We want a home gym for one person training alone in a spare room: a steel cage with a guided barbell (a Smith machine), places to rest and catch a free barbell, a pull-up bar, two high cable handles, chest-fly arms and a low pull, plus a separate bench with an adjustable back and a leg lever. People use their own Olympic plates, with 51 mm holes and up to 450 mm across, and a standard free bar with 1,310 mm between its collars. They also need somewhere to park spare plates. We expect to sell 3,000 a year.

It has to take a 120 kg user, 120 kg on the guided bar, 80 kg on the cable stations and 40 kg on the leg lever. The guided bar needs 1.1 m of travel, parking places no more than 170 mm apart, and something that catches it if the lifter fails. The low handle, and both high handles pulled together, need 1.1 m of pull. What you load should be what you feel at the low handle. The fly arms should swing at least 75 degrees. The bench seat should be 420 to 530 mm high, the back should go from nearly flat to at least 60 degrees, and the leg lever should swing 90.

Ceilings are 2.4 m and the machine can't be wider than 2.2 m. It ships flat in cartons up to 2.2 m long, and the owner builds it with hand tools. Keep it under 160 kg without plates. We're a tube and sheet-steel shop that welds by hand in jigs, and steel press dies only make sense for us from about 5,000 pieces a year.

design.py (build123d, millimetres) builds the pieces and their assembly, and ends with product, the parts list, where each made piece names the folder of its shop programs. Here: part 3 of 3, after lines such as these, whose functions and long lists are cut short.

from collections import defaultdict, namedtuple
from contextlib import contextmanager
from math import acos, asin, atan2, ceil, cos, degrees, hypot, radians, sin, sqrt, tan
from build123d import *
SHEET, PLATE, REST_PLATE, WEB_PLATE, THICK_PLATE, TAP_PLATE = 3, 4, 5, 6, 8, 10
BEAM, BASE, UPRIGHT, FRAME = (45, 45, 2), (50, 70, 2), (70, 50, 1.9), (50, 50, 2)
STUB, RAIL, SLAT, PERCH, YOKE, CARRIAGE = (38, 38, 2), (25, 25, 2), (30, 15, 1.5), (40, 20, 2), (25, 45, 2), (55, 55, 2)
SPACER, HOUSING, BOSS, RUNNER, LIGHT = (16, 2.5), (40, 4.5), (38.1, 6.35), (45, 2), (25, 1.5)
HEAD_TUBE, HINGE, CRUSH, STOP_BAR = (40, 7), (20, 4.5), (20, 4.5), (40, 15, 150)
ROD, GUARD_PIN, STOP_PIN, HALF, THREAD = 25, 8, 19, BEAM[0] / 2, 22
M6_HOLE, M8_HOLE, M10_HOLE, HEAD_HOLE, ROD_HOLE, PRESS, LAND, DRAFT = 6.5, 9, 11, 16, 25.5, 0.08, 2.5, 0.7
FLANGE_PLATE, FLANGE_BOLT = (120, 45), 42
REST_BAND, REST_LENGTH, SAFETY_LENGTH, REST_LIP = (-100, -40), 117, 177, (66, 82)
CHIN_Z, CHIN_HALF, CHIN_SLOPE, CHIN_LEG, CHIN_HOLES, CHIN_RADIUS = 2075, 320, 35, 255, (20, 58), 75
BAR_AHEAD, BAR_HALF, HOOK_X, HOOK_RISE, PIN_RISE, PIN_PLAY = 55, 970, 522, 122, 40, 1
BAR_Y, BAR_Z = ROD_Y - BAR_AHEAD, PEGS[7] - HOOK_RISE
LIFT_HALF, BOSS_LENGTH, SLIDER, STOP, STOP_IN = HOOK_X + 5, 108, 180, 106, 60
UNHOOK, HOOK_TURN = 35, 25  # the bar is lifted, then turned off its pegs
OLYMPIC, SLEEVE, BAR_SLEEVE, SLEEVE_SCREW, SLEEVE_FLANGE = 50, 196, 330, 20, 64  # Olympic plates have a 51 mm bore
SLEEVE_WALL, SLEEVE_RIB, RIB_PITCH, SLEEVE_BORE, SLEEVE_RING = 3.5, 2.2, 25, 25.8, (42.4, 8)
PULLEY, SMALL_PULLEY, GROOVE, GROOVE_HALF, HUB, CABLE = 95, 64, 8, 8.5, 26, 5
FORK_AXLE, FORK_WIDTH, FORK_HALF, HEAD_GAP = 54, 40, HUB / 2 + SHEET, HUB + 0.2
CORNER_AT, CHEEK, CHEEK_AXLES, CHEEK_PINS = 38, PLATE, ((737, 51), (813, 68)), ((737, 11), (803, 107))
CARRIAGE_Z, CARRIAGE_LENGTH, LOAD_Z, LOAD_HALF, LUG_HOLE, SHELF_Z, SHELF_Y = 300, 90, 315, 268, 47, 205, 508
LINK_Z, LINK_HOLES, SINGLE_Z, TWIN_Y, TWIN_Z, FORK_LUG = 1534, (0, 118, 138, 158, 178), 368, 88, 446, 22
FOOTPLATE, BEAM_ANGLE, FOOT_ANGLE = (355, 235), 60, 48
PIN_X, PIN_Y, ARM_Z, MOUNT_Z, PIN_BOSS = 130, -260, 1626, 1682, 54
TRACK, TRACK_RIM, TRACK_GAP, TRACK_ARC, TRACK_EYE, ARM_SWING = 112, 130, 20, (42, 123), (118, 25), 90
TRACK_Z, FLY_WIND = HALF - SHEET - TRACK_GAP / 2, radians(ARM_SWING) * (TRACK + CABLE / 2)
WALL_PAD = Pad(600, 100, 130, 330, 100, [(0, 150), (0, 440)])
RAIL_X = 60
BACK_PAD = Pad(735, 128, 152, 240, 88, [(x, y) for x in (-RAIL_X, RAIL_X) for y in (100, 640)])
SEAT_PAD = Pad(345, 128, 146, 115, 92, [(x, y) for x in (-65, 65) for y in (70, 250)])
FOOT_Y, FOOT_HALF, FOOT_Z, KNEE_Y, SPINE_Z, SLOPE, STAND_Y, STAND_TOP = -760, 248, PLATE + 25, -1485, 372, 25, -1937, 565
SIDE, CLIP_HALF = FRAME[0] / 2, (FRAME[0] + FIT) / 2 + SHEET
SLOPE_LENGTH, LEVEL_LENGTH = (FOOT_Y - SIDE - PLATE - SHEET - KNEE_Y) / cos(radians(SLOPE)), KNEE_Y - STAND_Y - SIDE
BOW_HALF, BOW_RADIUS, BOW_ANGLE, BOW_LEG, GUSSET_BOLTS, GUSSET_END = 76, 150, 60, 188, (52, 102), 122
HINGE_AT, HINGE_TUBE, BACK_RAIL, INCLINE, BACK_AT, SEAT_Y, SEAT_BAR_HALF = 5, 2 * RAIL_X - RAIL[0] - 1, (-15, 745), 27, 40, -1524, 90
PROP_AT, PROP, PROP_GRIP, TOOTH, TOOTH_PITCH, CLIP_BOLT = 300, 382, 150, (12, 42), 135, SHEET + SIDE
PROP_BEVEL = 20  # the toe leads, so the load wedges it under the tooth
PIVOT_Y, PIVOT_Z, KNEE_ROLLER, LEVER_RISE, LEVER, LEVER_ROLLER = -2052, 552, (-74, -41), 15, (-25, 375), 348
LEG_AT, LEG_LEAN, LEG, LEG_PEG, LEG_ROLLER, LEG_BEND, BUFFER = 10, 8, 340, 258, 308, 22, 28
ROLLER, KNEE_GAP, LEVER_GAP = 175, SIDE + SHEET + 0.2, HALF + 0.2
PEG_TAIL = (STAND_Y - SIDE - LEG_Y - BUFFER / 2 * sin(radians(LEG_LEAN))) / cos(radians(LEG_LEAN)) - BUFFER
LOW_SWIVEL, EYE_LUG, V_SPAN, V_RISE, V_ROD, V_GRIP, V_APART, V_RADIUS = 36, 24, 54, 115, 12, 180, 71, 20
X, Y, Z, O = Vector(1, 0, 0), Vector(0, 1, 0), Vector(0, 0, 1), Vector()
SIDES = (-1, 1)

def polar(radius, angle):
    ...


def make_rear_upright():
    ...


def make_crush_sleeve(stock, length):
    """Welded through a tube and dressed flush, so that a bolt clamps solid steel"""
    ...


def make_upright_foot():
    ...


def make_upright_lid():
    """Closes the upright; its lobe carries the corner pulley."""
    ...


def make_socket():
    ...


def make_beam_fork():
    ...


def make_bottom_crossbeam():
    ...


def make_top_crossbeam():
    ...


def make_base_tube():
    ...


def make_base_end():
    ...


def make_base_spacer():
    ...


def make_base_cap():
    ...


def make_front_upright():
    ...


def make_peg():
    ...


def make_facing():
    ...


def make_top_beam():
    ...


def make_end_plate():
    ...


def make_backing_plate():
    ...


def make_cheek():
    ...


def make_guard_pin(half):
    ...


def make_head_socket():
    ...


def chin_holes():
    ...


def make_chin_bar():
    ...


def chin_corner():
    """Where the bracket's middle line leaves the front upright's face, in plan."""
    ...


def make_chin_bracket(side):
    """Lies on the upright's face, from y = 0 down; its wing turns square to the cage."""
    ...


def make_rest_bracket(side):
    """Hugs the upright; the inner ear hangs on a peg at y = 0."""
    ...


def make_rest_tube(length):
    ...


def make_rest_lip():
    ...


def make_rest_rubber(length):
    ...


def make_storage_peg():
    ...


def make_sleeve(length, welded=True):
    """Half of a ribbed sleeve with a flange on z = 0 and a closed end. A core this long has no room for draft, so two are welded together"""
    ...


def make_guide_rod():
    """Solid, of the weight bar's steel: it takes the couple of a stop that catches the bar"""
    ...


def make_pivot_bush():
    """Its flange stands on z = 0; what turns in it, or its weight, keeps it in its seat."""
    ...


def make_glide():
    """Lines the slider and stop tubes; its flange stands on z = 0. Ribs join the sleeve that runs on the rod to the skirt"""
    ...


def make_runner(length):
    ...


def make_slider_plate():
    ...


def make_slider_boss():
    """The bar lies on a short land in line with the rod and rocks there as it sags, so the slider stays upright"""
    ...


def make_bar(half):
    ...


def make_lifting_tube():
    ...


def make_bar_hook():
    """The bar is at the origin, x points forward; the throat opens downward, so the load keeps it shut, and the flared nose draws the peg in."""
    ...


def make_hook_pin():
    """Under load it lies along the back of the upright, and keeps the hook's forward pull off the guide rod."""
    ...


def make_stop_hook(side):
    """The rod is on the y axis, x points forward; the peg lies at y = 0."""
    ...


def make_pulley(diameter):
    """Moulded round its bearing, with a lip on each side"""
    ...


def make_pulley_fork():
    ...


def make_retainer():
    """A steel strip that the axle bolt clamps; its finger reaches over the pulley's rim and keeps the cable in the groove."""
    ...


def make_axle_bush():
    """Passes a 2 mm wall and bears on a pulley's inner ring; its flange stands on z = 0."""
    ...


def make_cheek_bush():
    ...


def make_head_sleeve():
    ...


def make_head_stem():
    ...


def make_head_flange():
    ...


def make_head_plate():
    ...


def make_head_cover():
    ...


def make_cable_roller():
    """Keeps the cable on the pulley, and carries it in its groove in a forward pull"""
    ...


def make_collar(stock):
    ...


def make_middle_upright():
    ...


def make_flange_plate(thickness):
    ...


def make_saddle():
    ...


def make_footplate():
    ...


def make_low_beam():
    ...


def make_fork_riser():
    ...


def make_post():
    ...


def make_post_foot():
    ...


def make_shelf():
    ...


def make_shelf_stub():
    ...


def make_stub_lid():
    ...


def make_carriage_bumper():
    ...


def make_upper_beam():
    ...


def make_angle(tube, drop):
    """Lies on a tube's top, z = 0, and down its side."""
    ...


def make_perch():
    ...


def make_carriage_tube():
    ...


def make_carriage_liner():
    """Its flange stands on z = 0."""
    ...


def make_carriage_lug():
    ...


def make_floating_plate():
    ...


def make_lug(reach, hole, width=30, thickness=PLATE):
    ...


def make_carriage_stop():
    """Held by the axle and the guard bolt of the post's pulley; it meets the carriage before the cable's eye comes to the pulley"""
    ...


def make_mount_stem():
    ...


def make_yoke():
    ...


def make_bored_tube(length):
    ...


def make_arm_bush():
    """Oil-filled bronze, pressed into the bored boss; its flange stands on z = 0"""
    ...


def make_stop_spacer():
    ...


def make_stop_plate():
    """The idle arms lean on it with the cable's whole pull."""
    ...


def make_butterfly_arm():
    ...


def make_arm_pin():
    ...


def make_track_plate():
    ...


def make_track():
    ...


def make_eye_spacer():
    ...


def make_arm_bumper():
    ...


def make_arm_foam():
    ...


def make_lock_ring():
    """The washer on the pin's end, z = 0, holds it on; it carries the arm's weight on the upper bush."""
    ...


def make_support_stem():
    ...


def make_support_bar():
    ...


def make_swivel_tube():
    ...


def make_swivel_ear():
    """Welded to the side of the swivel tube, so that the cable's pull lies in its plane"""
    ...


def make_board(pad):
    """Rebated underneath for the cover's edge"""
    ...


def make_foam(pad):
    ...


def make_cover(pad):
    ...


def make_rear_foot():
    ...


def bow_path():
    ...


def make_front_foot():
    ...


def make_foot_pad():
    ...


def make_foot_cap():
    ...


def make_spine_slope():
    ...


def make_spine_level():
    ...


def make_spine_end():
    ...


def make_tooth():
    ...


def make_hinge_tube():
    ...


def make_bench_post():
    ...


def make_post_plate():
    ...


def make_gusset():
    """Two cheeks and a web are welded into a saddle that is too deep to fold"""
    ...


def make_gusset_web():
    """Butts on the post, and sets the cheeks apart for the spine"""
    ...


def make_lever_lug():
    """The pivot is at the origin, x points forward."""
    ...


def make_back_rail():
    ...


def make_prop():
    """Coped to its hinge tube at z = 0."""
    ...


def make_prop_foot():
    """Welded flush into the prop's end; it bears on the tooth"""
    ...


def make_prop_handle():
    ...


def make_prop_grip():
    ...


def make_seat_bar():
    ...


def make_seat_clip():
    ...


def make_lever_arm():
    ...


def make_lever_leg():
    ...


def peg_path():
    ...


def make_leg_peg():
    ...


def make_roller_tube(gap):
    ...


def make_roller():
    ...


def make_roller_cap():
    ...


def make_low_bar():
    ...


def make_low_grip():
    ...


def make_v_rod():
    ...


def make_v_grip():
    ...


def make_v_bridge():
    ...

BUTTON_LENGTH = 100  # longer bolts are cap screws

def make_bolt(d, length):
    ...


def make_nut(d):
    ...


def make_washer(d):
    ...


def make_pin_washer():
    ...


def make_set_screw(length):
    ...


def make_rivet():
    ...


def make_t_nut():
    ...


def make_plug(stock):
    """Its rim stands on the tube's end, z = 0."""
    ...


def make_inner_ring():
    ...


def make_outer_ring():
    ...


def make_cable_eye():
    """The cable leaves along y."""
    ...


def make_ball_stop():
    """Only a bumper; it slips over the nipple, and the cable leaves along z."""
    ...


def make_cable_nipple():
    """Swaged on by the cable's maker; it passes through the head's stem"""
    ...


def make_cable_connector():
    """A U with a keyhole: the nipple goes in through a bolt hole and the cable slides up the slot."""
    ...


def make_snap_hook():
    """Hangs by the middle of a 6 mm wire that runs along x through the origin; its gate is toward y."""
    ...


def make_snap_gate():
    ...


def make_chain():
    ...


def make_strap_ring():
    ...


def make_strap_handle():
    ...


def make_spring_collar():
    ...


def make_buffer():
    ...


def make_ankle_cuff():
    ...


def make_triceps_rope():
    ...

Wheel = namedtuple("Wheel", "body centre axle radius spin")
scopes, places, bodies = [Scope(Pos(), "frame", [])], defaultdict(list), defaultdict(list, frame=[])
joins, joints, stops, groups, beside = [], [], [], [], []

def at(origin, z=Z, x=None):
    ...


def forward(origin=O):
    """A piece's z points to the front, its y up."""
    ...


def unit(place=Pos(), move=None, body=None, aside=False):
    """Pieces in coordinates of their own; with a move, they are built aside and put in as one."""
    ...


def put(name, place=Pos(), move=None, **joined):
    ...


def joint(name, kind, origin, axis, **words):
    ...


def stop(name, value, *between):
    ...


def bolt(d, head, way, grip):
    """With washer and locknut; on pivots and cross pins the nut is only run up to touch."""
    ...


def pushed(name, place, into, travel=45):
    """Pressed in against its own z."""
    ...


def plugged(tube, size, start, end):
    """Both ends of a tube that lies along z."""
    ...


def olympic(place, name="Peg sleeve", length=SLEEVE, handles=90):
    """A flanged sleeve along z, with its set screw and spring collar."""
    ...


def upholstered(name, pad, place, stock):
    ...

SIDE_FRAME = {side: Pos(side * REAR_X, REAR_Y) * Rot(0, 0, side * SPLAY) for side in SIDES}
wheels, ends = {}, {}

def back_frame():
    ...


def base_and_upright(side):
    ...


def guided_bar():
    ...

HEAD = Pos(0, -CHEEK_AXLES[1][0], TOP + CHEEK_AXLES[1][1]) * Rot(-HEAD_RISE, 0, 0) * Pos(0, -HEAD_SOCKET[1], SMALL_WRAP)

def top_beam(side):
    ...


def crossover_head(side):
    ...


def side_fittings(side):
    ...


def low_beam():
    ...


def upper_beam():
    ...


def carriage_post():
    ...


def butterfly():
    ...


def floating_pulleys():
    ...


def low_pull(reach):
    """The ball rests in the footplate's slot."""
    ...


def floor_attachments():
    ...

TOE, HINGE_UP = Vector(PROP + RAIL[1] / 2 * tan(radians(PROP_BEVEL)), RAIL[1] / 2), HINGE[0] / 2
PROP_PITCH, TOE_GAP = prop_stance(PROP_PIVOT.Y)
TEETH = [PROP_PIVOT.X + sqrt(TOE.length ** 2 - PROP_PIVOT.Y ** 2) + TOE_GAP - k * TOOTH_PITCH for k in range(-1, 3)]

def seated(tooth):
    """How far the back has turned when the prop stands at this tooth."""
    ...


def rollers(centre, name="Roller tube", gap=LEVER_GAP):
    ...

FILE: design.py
def bench():
    knee = Pos(0, KNEE_Y, SPINE_Z)
    slope = knee * Rot(-SLOPE, 0, 0)
    level = put("Spine level", knee * forward())
    spine = put("Spine slope", slope * forward(), 20 * Y, weld=level)
    end = put("Spine end", forward((slope * Pos(0, SLOPE_LENGTH)).position + SHEET / 2 * Y), 10 * Y, weld=spine)
    put("Foot angle", at((0, FOOT_Y, FOOT_Z + SIDE), Z, -Y), 10 * Y, weld=end)
    with unit(slope):
        put("Hinge tube", at((0, HINGE_AT, SIDE + HINGE_UP), X), 10 * Z, weld=spine)
        for y in TEETH:
            put("Tooth", at((0, y, SIDE + TOOTH[0] / 2), X), 10 * Z, weld=spine)
    with unit(Pos(0, FOOT_Y, FOOT_Z), 60 * Y):
        foot = put("Rear foot", at(O, X, Y))
        for side in SIDES:
            pushed("Foot cap", at(side * FOOT_HALF * X, side * X, Y), foot)
    with unit(Pos(0, STAND_Y), -130 * Y):
        post = put("Bench post")
        put("Post plate", Pos(0, 0, FOOT_Z + SIDE + PLATE / 2), -10 * Z, weld=post)
        web = put("Gusset web", Pos(0, 0, SPINE_Z + SIDE + SHEET / 2), 10 * Y, weld=post)
        for side in SIDES:
            put("Gusset", at((side * (CLIP_HALF - SHEET / 2), 0, SPINE_Z), X, Y), side * 10 * X, weld=web)  # the seam runs on down the post
            put("Lever lug", at((side * (SIDE + SHEET / 2), PIVOT_Y - STAND_Y, PIVOT_Z), -X, -Y), side * 10 * X, weld=post)
        pushed("Plug 50", Pos(0, 0, STAND_TOP), post)
    for y in GUSSET_BOLTS:
        bolt(10, (-CLIP_HALF, STAND_Y + y, SPINE_Z), X, 2 * CLIP_HALF)
    with unit(Pos(0, STAND_Y, FOOT_Z), -60 * Y):
        foot, (x, ahead), leg = put("Front foot", forward()), bow_path()[-1], polar(1, -BOW_ANGLE)
        put("Foot pad", Pos(0, 0, -SIDE - PLATE / 2), -10 * Z, glue=foot)
        for side in SIDES:
            pushed("Foot cap", at((side * x, -ahead, 0), (side * leg.X, leg.Y, 0), Z), foot)
    for y in (FOOT_Y, STAND_Y):
        for side in SIDES:
            bolt(10, (side * FLANGE_BOLT, y, FOOT_Z + SIDE - FRAME[2]), Z, FRAME[2] + PLATE)

    hinge = (slope * Pos(0, HINGE_AT, SIDE + HINGE_UP)).position
    joint("incline", "hinge", hinge, X, range=[-44, 74], holds_by=["Prop-1", "Spine slope-1"])
    with unit(Pos(hinge) * Rot(INCLINE, 0, 0), body="incline"):
        for side in SIDES:
            with unit(at(side * RAIL_X * X, Y, -X), side * 20 * X):
                plugged(put("Back rail"), 25, *BACK_RAIL)
        joint("prop", "hinge", PROP_AT * Y, X, range=[-110, 80])
        with unit(Pos(0, PROP_AT) * Rot(-INCLINE - SLOPE - PROP_PITCH, 0, 0), 60 * Z, "prop"):
            prop = put("Prop", at(O, Y, X))
            put("Hinge tube", at(O, X), -10 * Y, weld=prop)
            put("Prop foot", Pos(0, PROP - PLATE / 2 / cos(radians(PROP_BEVEL))) * Rot(PROP_BEVEL, 0, 0) * forward(), 15 * Y, weld=prop)
            pushed("Prop grip", at(PROP_GRIP * Y, X), put("Prop handle", at(PROP_GRIP * Y, X), 10 * X, weld=prop), 80)
        for y in (0, PROP_AT):
            bolt(10, (-RAIL_X - RAIL[0] / 2, y, 0), X, 2 * RAIL_X + RAIL[0])
        upholstered("Back", BACK_PAD, Pos(0, BACK_AT, RAIL[1] / 2), RAIL)
    for _, y in SEAT_PAD.screws[:2]:
        with unit(Pos(0, SEAT_Y - y, SPINE_Z + CLIP_BOLT), 60 * Z):
            clip = put("Seat clip", at(O, -Z, X))
            with unit(at(SLAT[1] / 2 * Z, X, Y)):
                plugged(put("Seat bar", Pos(), 10 * Y, weld=clip), "30x15", -SEAT_BAR_HALF, SEAT_BAR_HALF)
        bolt(8, (-CLIP_HALF, SEAT_Y - y, SPINE_Z), X, 2 * CLIP_HALF)
    upholstered("Seat", SEAT_PAD, at((0, SEAT_Y, SPINE_Z + CLIP_BOLT + SLAT[1]), Z, -X), SLAT)

    pivot = Vector(0, PIVOT_Y, PIVOT_Z)
    rollers(pivot + Vector(0, -KNEE_ROLLER[0], KNEE_ROLLER[1]), "Knee tube", KNEE_GAP)
    with unit(Pos(pivot) * Rot(-LEVER_RISE, 0, 0), -120 * Y, joint("leg lever", "hinge", pivot, -X, range=[0, 140], holds_by="hand")):
        arm = put("Lever arm", forward())
        with unit(Pos(0, -LEG_AT, -HALF) * Rot(LEVER_RISE + LEG_LEAN, 0, 0)):
            leg = put("Lever leg", Pos(), -10 * Z, weld=arm)
            pushed("Plug 45", at(-LEG * Z, -Z, X), leg)
            with unit(at(-LEG_PEG * Z, Y, Z)):
                put("Leg peg", Pos(), -80 * Z)
                buffer = put("Buffer", Pos(0, 0, PEG_TAIL), 20 * Z)
                bolt(10, -HALF * Y, Y, BEAM[0])
                (x, z), way = peg_path()[-1], polar(1, LEG_BEND - 90)
                olympic(at((x, 0, z), (way.X, 0, way.Y), Y) * Pos(0, 0, -SLEEVE - PLATE), handles=90)
            rollers(-LEG_ROLLER * Z)
        rollers(-LEVER_ROLLER * Y)
        for end, y in zip(SIDES, LEVER):
            pushed("Plug 45", at(-y * Y, -end * Y, X), arm)
            put("Axle bush", at(end * HALF * X, end * X), end * 20 * X)
    bolt(10, pivot - (SIDE + SHEET) * X, X, FRAME[0] + 2 * SHEET)
    stop("leg lever", 0, buffer, post)

def cable(*route):
    """Route: ends and guides as (body, point), pulleys as (wheel, the way it turns)."""
    spots = [[item.centre] * 2 if isinstance(item, Wheel) else [where] * 2 for item, where in route]
    axles = [item.axle * (1 if item.axle.dot(way) > 0 else -1) if isinstance(item, Wheel) else None for item, way in route]
    for _ in range(4):
        for k, (wheel, _) in enumerate(route):
            for end, other in enumerate((spots[k - 1][1], spots[k + 1][0]) if axles[k] else ()):
                out = other - wheel.centre - axles[k] * (other - wheel.centre).dot(axles[k])
                turn = degrees(acos(wheel.radius / out.length)) * (1 - 2 * end)
                spots[k][end] = wheel.centre + out.normalized().rotate(Axis(O, axles[k]), turn) * wheel.radius
    through = []
    for k, (item, where) in enumerate(route):
        if axles[k] is None:
            through.append([item, where, (spots[min(k + 1, len(route) - 1)][0] - spots[max(k - 1, 0)][1]).normalized()])
            continue
        start, end = (spot - item.centre for spot in spots[k])
        wrap = degrees(atan2(start.cross(end).dot(axles[k]), start.dot(end))) % 360
        for n in range((count := ceil(wrap / 65)) + 1):
            out = start.rotate(Axis(O, axles[k]), wrap * n / count)
            through.append([item.body, item.centre + out, axles[k].cross(out).normalized()])
    return {"d": CABLE, "finish": "black plastic", "through": through}


def hang(body, rope, reach, back=1):
    """A floating pulley hangs from the pulley over which its cable comes down."""
    on, origin, _ = rope["through"][next(k for k, spot in enumerate(rope["through"]) if spot[0] == body) - back]
    with unit(body=on):
        joint(body, "cord", origin, -Z, range=reach)


def build():
    back_frame()
    for side in SIDES:
        with unit(SIDE_FRAME[side]):
            base_and_upright(side)
    guided_bar()
    for side in SIDES:
        with unit(SIDE_FRAME[side]):
            top_beam(side)
    chin_y = chin_corner().Y
    put("Chin bar", Pos(0, chin_y + (PLATE + ROD) / 2, CHIN_Z), 30 * Y)
    for side in SIDES:
        for p in chin_holes():
            bolt(10, (side * p.X, chin_y - PLATE / 2, CHIN_Z + p.Y), Y, PLATE + ROD)
    low_beam()
    upper_beam()
    reach = carriage_post()
    butterfly()
    floating_pulleys()
    for side in SIDES:
        with unit(body="lift"):
            olympic(at((side * (BAR_HALF - BAR_SLEEVE - PLATE), BAR_Y, BAR_Z), side * X, Z), "Bar sleeve", BAR_SLEEVE, 150 * side)
        with unit(SIDE_FRAME[side]):
            side_fittings(side)
            with unit(HEAD):
                crossover_head(side)
    low_pull(reach)
    floor_attachments()
    away = Vector(0, -0.8, 0.6)  # the bench stands free on the floor and is carried off
    with unit(move=300 * away, body=joint("bench", "slide", (0, KNEE_Y, SPINE_Z), away, range=[0, 1500], loose=True)):
        bench()

    w = wheels
    high = {s: [ends["handle", s], (w["head", s], s * X), (w["small", 1, s], s * X), (w["small", 0, s], -s * X), (w["corner", s], -Z), (w["flat", s], Z), (w["drop", s], s * X)] for s in SIDES}
    fly = {s: [ends["arm", s], ends["track", s], (w["swivel", s], s * X)] for s in SIDES}
    ropes = [cable(ends["carriage"], (w["post"], X), (w["link", 0], -X), ends["anchor"]),
             cable(*high[-1], (w["single"], -Y), *high[1][::-1]),
             cable(*fly[-1], (w["twin", 0], -Y), *fly[1][::-1]),
             cable(ends["low"], (w["low"], X), (w["twin", 1], -X), (w["beam", 0], X), (w["beam", 2], X), (w["link", 1], X), (w["beam", 1], -X), ends["single"])]
    hang("link", ropes[0], [0, reach / 2])
    hang("single", ropes[1], [-reach, 0])
    hang("twin", ropes[2], [-FLY_WIND, 0], 3)
    return ropes


def copies(name, piece):
    return [place * piece for place in places[name]]


def working(pull, fly):
    """Both handles pulled by so much and both arms closed by so many degrees: the lower cable sums them at the link."""
    wind = FLY_WIND * fly / ARM_SWING
    return {"left pull": pull, "right pull": pull, "single": -pull, "left arm": fly, "right arm": fly, "twin": -wind, "link": pull / 2 + wind}


if __name__ == "__main__":
    cables = build()
    assembly = Compound(children=[
        *copies("Rear upright", make_rear_upright()),  # Rear upright
        *copies("Upright foot", make_upright_foot()),  # Upright foot
        *copies("Upright lid", make_upright_lid()),  # Upright lid
        *copies("Socket", make_socket()),  # Socket
        *copies("Beam fork", make_beam_fork()),  # Beam fork
        *copies("Bottom crossbeam", make_bottom_crossbeam()),  # Bottom crossbeam
        *copies("Top crossbeam", make_top_crossbeam()),  # Top crossbeam
        *copies("Base tube", make_base_tube()),  # Base tube
        *copies("Base end", make_base_end()),  # Base end
        *copies("Base spacer", make_base_spacer()),  # Base spacer
        *copies("Front upright", make_front_upright()),  # Front upright
        *copies("Top beam", make_top_beam()),  # Top beam
        *copies("End plate", make_end_plate()),  # End plate
        *copies("Backing plate", make_backing_plate()),  # Backing plate
        *copies("Cheek", make_cheek()),  # Cheek
        *copies("Guard pin", make_guard_pin(HALF + CHEEK)),  # Guard pin
        *copies("Head pin", make_guard_pin(HEAD_GAP / 2 + SHEET)),  # Head pin
        *copies("Head socket", make_head_socket()),  # Head socket
        *copies("Left chin bracket", make_chin_bracket(-1)),  # Left chin bracket
        *copies("Right chin bracket", make_chin_bracket(1)),  # Right chin bracket
        *copies("Left rest bracket", make_rest_bracket(-1)),  # Left rest bracket
        *copies("Right rest bracket", make_rest_bracket(1)),  # Right rest bracket
        *copies("Rest tube", make_rest_tube(REST_LENGTH)),  # Rest tube
        *copies("Safety tube", make_rest_tube(SAFETY_LENGTH)),  # Safety tube
        *copies("Rest lip", make_rest_lip()),  # Rest lip
        *copies("Storage peg", make_storage_peg()),  # Storage peg
        *copies("Slider tube", make_runner(SLIDER)),  # Slider tube
        *copies("Slider plate", make_slider_plate()),  # Slider plate
        *copies("Slider boss", make_slider_boss()),  # Slider boss
        *copies("Lifting tube", make_lifting_tube()),  # Lifting tube
        *copies("Hook pin", make_hook_pin()),  # Hook pin
        *copies("Stop tube", make_runner(STOP)),  # Stop tube
        *copies("Pulley fork", make_pulley_fork()),  # Pulley fork
        *copies("Head sleeve", make_head_sleeve()),  # Head sleeve
        *copies("Head stem", make_head_stem()),  # Head stem
        *copies("Head flange", make_head_flange()),  # Head flange
        *copies("Head plate", make_head_plate()),  # Head plate
        *copies("Head cover", make_head_cover()),  # Head cover
        *copies("Flange plate", make_flange_plate(PLATE)),  # Flange plate
        *copies("Saddle", make_saddle()),  # Saddle
        *copies("Footplate", make_footplate()),  # Footplate
        *copies("Low beam", make_low_beam()),  # Low beam
        *copies("Fork riser", make_fork_riser()),  # Fork riser
        *copies("Post", make_post()),  # Post
        *copies("Post foot", make_post_foot()),  # Post foot
        *copies("Shelf", make_shelf()),  # Shelf
        *copies("Shelf stub", make_shelf_stub()),  # Shelf stub
        *copies("Upper beam", make_upper_beam()),  # Upper beam
        *copies("Beam angle", make_angle(BEAM[0], BEAM_ANGLE)),  # Beam angle
        *copies("Perch", make_perch()),  # Perch
        *copies("Carriage tube", make_carriage_tube()),  # Carriage tube
        *copies("Carriage bar", make_bar(LOAD_HALF)),  # Carriage bar
        *copies("Carriage lug", make_carriage_lug()),  # Carriage lug
        *copies("Carriage stop", make_carriage_stop()),  # Carriage stop
        *copies("Floating plate", make_floating_plate()),  # Floating plate
        *copies("Fork lug", make_lug(FORK_LUG, M10_HOLE)),  # Fork lug
        *copies("Mount stem", make_mount_stem()),  # Mount stem
        *copies("Yoke", make_yoke()),  # Yoke
        *copies("Pin boss", make_bored_tube(PIN_BOSS)),  # Pin boss
        *copies("Stop spacer", make_stop_spacer()),  # Stop spacer
        *copies("Butterfly arm", make_butterfly_arm()),  # Butterfly arm
        *copies("Track plate", make_track_plate()),  # Track plate
        *copies("Track", make_track()),  # Track
        *copies("Support stem", make_support_stem()),  # Support stem
        *copies("Support bar", make_support_bar()),  # Support bar
        *copies("Swivel tube", make_swivel_tube()),  # Swivel tube
        *copies("Swivel ear", make_swivel_ear()),  # Swivel ear
        *copies("Rear foot", make_rear_foot()),  # Rear foot
        *copies("Front foot", make_front_foot()),  # Front foot
        *copies("Foot angle", make_angle(FRAME[0], FOOT_ANGLE)),  # Foot angle
        *copies("Spine slope", make_spine_slope()),  # Spine slope
        *copies("Spine level", make_spine_level()),  # Spine level
        *copies("Spine end", make_spine_end()),  # Spine end
        *copies("Tooth", make_tooth()),  # Tooth
        *copies("Hinge tube", make_hinge_tube()),  # Hinge tube
        *copies("Bench post", make_bench_post()),  # Bench post
        *copies("Post plate", make_post_plate()),  # Post plate
        *copies("Gusset", make_gusset()),  # Gusset
        *copies("Gusset web", make_gusset_web()),  # Gusset web
        *copies("Lever lug", make_lever_lug()),  # Lever lug
        *copies("Prop", make_prop()),  # Prop
        *copies("Prop foot", make_prop_foot()),  # Prop foot
        *copies("Prop handle", make_prop_handle()),  # Prop handle
        *copies("Seat bar", make_seat_bar()),  # Seat bar
        *copies("Seat clip", make_seat_clip()),  # Seat clip
        *copies("Lever arm", make_lever_arm()),  # Lever arm
        *copies("Lever leg", make_lever_leg()),  # Lever leg
        *copies("Leg peg", make_leg_peg()),  # Leg peg
        *copies("Roller tube", make_roller_tube(LEVER_GAP)),  # Roller tube
        *copies("Knee tube", make_roller_tube(KNEE_GAP)),  # Knee tube
        *copies("Chin bar", make_chin_bar()),  # Chin bar
        *copies("Peg", make_peg()),  # Peg
        *copies("Bar hook", make_bar_hook()),  # Bar hook
        *copies("Left stop hook", make_stop_hook(-1)),  # Left stop hook
        *copies("Right stop hook", make_stop_hook(1)),  # Right stop hook
        *copies("Middle upright", make_middle_upright()),  # Middle upright
        *copies("Stop plate", make_stop_plate()),  # Stop plate
        *copies("Arm pin", make_arm_pin()),  # Arm pin
        *copies("Back rail", make_back_rail()),  # Back rail
        *copies("Guide rod", make_guide_rod()),  # Guide rod
        *copies("Weight bar", make_bar(BAR_HALF)),  # Weight bar
        *copies("Mount flange", make_flange_plate(THICK_PLATE)),  # Mount flange
        *copies("Stub lid", make_stub_lid()),  # Stub lid
        *copies("Crush sleeve 20", make_crush_sleeve(SPACER, PERCH[1])),  # Crush sleeve 20
        *copies("Crush sleeve 50", make_crush_sleeve(CRUSH, UPRIGHT[1])),  # Crush sleeve 50
        *copies("Eye spacer", make_eye_spacer()),  # Eye spacer
        *copies("Facing", make_facing()),  # Facing
        *copies("Collar", make_collar(BOSS)),  # Collar
        *copies("Sleeve ring", make_collar(SLEEVE_RING)),  # Sleeve ring
        *copies("Low bar", make_low_bar()),  # Low bar
        *copies("Low swivel", make_bored_tube(LOW_SWIVEL)),  # Low swivel
        *copies("Eye lug", make_lug(EYE_LUG, 16)),  # Eye lug
        *copies("V rod", make_v_rod()),  # V rod
        *copies("V grip", make_v_grip()),  # V grip
        *copies("V bridge", make_v_bridge()),  # V bridge
        *copies("Axle bush", make_axle_bush()),  # Axle bush
        *copies("Cheek bush", make_cheek_bush()),  # Cheek bush
        *copies("Arm bush", make_arm_bush()),  # Arm bush
        *copies("Base cap", make_base_cap()),  # Base cap
        *copies("Foot cap", make_foot_cap()),  # Foot cap
        *copies("Roller cap", make_roller_cap()),  # Roller cap
        *copies("Peg sleeve", make_sleeve(SLEEVE)),  # Peg sleeve
        *copies("Bar sleeve", make_sleeve(BAR_SLEEVE)),  # Bar sleeve
        *copies("Pulley", make_pulley(PULLEY)),  # Pulley
        *copies("Small pulley", make_pulley(SMALL_PULLEY)),  # Small pulley
        *copies("Retainer", make_retainer()),  # Retainer
        *copies("Pivot bush", make_pivot_bush()),  # Pivot bush
        *copies("Glide", make_glide()),  # Glide
        *copies("Carriage liner", make_carriage_liner()),  # Carriage liner
        *copies("Lock ring", make_lock_ring()),  # Lock ring
        *copies("Cable roller", make_cable_roller()),  # Cable roller
        *copies("Rest rubber", make_rest_rubber(REST_LENGTH)),  # Rest rubber
        *copies("Safety rubber", make_rest_rubber(SAFETY_LENGTH)),  # Safety rubber
        *copies("Arm bumper", make_arm_bumper()),  # Arm bumper
        *copies("Foot pad", make_foot_pad()),  # Foot pad
        *copies("Carriage bumper", make_carriage_bumper()),  # Carriage bumper
        *copies("Low grip", make_low_grip()),  # Low grip
        *copies("Prop grip", make_prop_grip()),  # Prop grip
        *copies("Arm foam", make_arm_foam()),  # Arm foam
        *copies("Roller", make_roller()),  # Roller
        *copies("Wall pad foam", make_foam(WALL_PAD)),  # Wall pad foam
        *copies("Back foam", make_foam(BACK_PAD)),  # Back foam
        *copies("Seat foam", make_foam(SEAT_PAD)),  # Seat foam
        *copies("Wall pad board", make_board(WALL_PAD)),  # Wall pad board
        *copies("Back board", make_board(BACK_PAD)),  # Back board
        *copies("Seat board", make_board(SEAT_PAD)),  # Seat board
        *copies("Wall pad cover", make_cover(WALL_PAD)),  # Wall pad cover
        *copies("Back cover", make_cover(BACK_PAD)),  # Back cover
        *copies("Seat cover", make_cover(SEAT_PAD)),  # Seat cover
        *copies("Bearing inner ring", make_inner_ring()),  # Bearing inner ring
        *copies("Bearing outer ring", make_outer_ring()),  # Bearing outer ring
        *copies("Rivet", make_rivet()),  # Rivet
        *copies("T-nut", make_t_nut()),  # T-nut
        *copies("Plug 25", make_plug(RAIL)),  # Plug 25
        *copies("Plug 30x15", make_plug(SLAT)),  # Plug 30x15
        *copies("Plug 40x20", make_plug(PERCH)),  # Plug 40x20
        *copies("Plug 70x50", make_plug(UPRIGHT)),  # Plug 70x50
        *copies("Plug 38", make_plug(STUB)),  # Plug 38
        *copies("Plug 45", make_plug(BEAM)),  # Plug 45
        *copies("Plug 50", make_plug(FRAME)),  # Plug 50
        *copies("Plug round 25", make_plug(LIGHT)),  # Plug round 25
        *copies("Pin washer", make_pin_washer()),  # Pin washer
        *copies("Cable eye", make_cable_eye()),  # Cable eye
        *copies("Ball stop", make_ball_stop()),  # Ball stop
        *copies("Cable nipple", make_cable_nipple()),  # Cable nipple
        *copies("Cable connector", make_cable_connector()),  # Cable connector
        *copies("Snap hook", make_snap_hook()),  # Snap hook
        *copies("Snap gate", make_snap_gate()),  # Snap gate
        *copies("Chain", make_chain()),  # Chain
        *copies("Strap handle", make_strap_handle()),  # Strap handle
        *copies("Strap ring", make_strap_ring()),  # Strap ring
        *copies("Spring collar", make_spring_collar()),  # Spring collar
        *copies("Buffer", make_buffer()),  # Buffer
        *copies("Ankle cuff", make_ankle_cuff()),  # Ankle cuff
        *copies("Triceps rope", make_triceps_rope()),  # Triceps rope
        *copies("Bolt M6x8", make_bolt(6, 8)),  # Bolt M6x8
        *copies("Bolt M8x16", make_bolt(8, 16)),  # Bolt M8x16
        *copies("Bolt M8x45", make_bolt(8, 45)),  # Bolt M8x45
        *copies("Bolt M8x65", make_bolt(8, 65)),  # Bolt M8x65
        *copies("Bolt M8x70", make_bolt(8, 70)),  # Bolt M8x70
        *copies("Bolt M10x20", make_bolt(10, 20)),  # Bolt M10x20
        *copies("Bolt M10x25", make_bolt(10, 25)),  # Bolt M10x25
        *copies("Bolt M10x30", make_bolt(10, 30)),  # Bolt M10x30
        *copies("Bolt M10x45", make_bolt(10, 45)),  # Bolt M10x45
        *copies("Bolt M10x50", make_bolt(10, 50)),  # Bolt M10x50
        *copies("Bolt M10x55", make_bolt(10, 55)),  # Bolt M10x55
        *copies("Bolt M10x60", make_bolt(10, 60)),  # Bolt M10x60

        *copies("Bolt M10x65", make_bolt(10, 65)),  # Bolt M10x65
        *copies("Bolt M10x70", make_bolt(10, 70)),  # Bolt M10x70
        *copies("Bolt M10x75", make_bolt(10, 75)),  # Bolt M10x75
        *copies("Bolt M10x90", make_bolt(10, 90)),  # Bolt M10x90
        *copies("Bolt M10x130", make_bolt(10, 130)),  # Bolt M10x130
        *copies("Bolt M10x150", make_bolt(10, 150)),  # Bolt M10x150
        *copies("Bolt M10x160", make_bolt(10, 160)),  # Bolt M10x160
        *copies("Washer M8", make_washer(8)),  # Washer M8
        *copies("Washer M10", make_washer(10)),  # Washer M10
        *copies("Locknut M8", make_nut(8)),  # Locknut M8
        *copies("Locknut M10", make_nut(10)),  # Locknut M10
        *copies("Set screw M6x6", make_set_screw(6)),  # Set screw M6x6
        *copies("Set screw M6x16", make_set_screw(16)),  # Set screw M6x16
    ])

    STEEL, STRONG, PAINT, BLACK, SOFT = "mild steel S235", "structural steel S355", "light grey paint", "black plastic", "dark grey plastic"
    made = [
        (STRONG, PAINT, ["Chin bar", "Peg", "Bar hook", "Left stop hook", "Right stop hook", "Middle upright", "Stop plate", "Arm pin", "Back rail"]),
        ("steel C45", "chrome", ["Weight bar", "Guide rod"]),
        (STEEL, "zinc steel", ["Eye spacer", "Sleeve ring"]),
        (STEEL, "black paint", ["Retainer"]),
        (STEEL, "chrome", ["Facing", "Collar", "Low bar", "Low swivel", "Eye lug", "V rod", "V grip", "V bridge"]),
        ("sintered steel", "blackened steel", ["Axle bush", "Cheek bush"]),
        ("sintered bronze", "bronze", ["Arm bush"]),
        ("PP", BLACK, ["Roller cap", "Peg sleeve", "Bar sleeve"]),
        ("TPE", BLACK, ["Base cap", "Foot cap"]),
        ("PA6", BLACK, ["Pulley", "Small pulley", "Pivot bush", "Glide", "Carriage liner", "Lock ring", "Cable roller"]),
        ("rubber", "black rubber", ["Rest rubber", "Safety rubber", "Arm bumper", "Foot pad", "Carriage bumper", "Low grip", "Prop grip"]),
        ("foam", SOFT, ["Arm foam", "Roller", "Wall pad foam", "Back foam", "Seat foam"]),
        ("plywood", "plywood", ["Wall pad board", "Back board", "Seat board"]),
        ("fabric", SOFT, ["Wall pad cover", "Back cover", "Seat cover"]),
    ]
    standard = {"Bolt": "ISO7380", "Washer": "ISO7089", "Locknut": "ISO10511", "Set screw": "ISO4026"}
    bearing = {"bought": "sheave bearing 10 x 30 x 9 with an inner ring 26 long", "material": "bearing steel 100Cr6", "finish": "steel"}
    zinc, nylon, strap = {"material": STEEL, "finish": "zinc steel"}, {"material": "fabric", "finish": SOFT}, "webbing stirrup handle with four rings"
    end = "end set of a 5 mm gym cable: swaged steel nipple, keyhole U-connector and stop ball"
    snap = {"bought": "snap hook 6 x 75 with sprung gate", **zinc}
    pieces = {name: {"folder": name.lower().replace(" ", "_"), "material": STEEL, "finish": PAINT} for name in places}
    for material, finish, names in made:
        for name in names:
            pieces[name].update(material=material, finish=finish)
    for name in places:
        kind, _, size = name.rpartition(" ")
        if kind == "Bolt" and int(size.split("x")[1]) > BUTTON_LENGTH:
            pieces[name] = {"bought": f"ISO4762 {size}"}
        elif kind in standard:
            pieces[name] = {"bought": f"{standard[kind]} {size}"}
        elif name.startswith("Plug"):
            pieces[name] = {"bought": f"ribbed tube {name.lower()}", "material": "LDPE", "finish": BLACK}
    pieces |= {
        "Bearing inner ring": bearing, "Bearing outer ring": bearing,
        "Pin washer": {"bought": "large washer 10.5 x 30 x 2.5", **zinc},
        "Rivet": {"bought": "blind rivet 4 x 8", **zinc, "set": True},
        "T-nut": {"bought": "pronged T-nut M8", **zinc, "threads": [{"male": False, "d": 8, "pitch": 1.25, "from": [0, 0, 1.5], "to": [0, 0, -11]}]},
        "Cable eye": {"bought": "swaged eye for 5 mm wire rope", **zinc},
        "Ball stop": {"bought": end, "material": "PA6", "finish": BLACK}, "Cable nipple": {"bought": end, **zinc}, "Cable connector": {"bought": end, **zinc},
        "Snap hook": snap, "Snap gate": snap,
        "Chain": {"bought": "welded chain 4.5 mm, 15 links", **zinc},
        "Strap handle": {"bought": strap, **nylon, "grams": 140}, "Strap ring": {"bought": strap, **zinc},
        "Spring collar": {"bought": "Olympic spring clip collar 50 mm", "material": "spring steel", "finish": "chrome"},
        "Buffer": {"bought": "rubber buffer 28 x 28 with M8 stud", "material": "rubber", "finish": "black rubber", "threads": [{"male": True, "d": 8, "pitch": 1.25, "from": [0, 0, 0], "to": [0, 0, -12]}]},
        "Ankle cuff": {"bought": "padded ankle cuff with ring", **nylon, "grams": 110},
        "Triceps rope": {"bought": "triceps rope 30 mm with end knobs", **nylon, "grams": 450},
    }
    product = {
        "name": "Smith cage home gym with bench",
        "yearly": 3000,
        "pieces": pieces, "bodies": bodies, "joins": joins, "joints": joints, "stops": stops, "cables": cables, "order": scopes[0].steps,
        "couples": [{"follows": "carriage", "drive": "link", "ratio": 2, "cable": True}],
        # The prop rides over the teeth as the back rises; to lower the back, a hand lifts it
        "followers": [{"joint": "prop", "between": ["Prop-1", "Spine slope-1", *[f"Tooth-{k + 1}" for k in range(len(TEETH))]], "toward": -1}],
        "beside": beside,
        "show": [
            {"move": {"lift": UNHOOK}, "seconds": 0.3},
            {"move": {"twist": HOOK_TURN}, "seconds": 0.3},
            {"move": {"lift": -300, "leg lever": 80, **working(500, 0)}, "seconds": 1.2},
            {"move": {"lift": 300, "leg lever": 0, **working(0, 0)}, "seconds": 1.2},
            {"move": {"lift": UNHOOK, "incline": 30, **working(0, 80)}, "seconds": 1.2},
            {"move": {"twist": 0}, "seconds": 0.5},
            {"move": {"lift": 0, "incline": seated(TEETH[2]), **working(0, 0)}, "seconds": 1.2},
        ],
        "carries": [{"on": ["Bar sleeve-1", "Bar sleeve-3"], "newtons": 1335}, {"on": ["Chin bar-1"], "newtons": 1335},
                    {"on": ["Seat cover-1", "Back cover-1"], "newtons": 1335}, {"on": ["Peg sleeve-1", "Peg sleeve-3"], "newtons": 885},
                    {"on": ["Safety rubber-1", "Safety rubber-2"], "newtons": 1335}, {"on": ["Stop tube-1", "Stop tube-2"], "newtons": 1335}],
        "spec": {"size": [None, None, 2130], "loads": [{"on": "Peg sleeve-13", "newtons": 440}, {"on": "Head plate-1", "newtons": 460},
                                                       {"on": "Head plate-1", "newtons": 460, "way": [0.87, 0, -0.5]}]},
    }
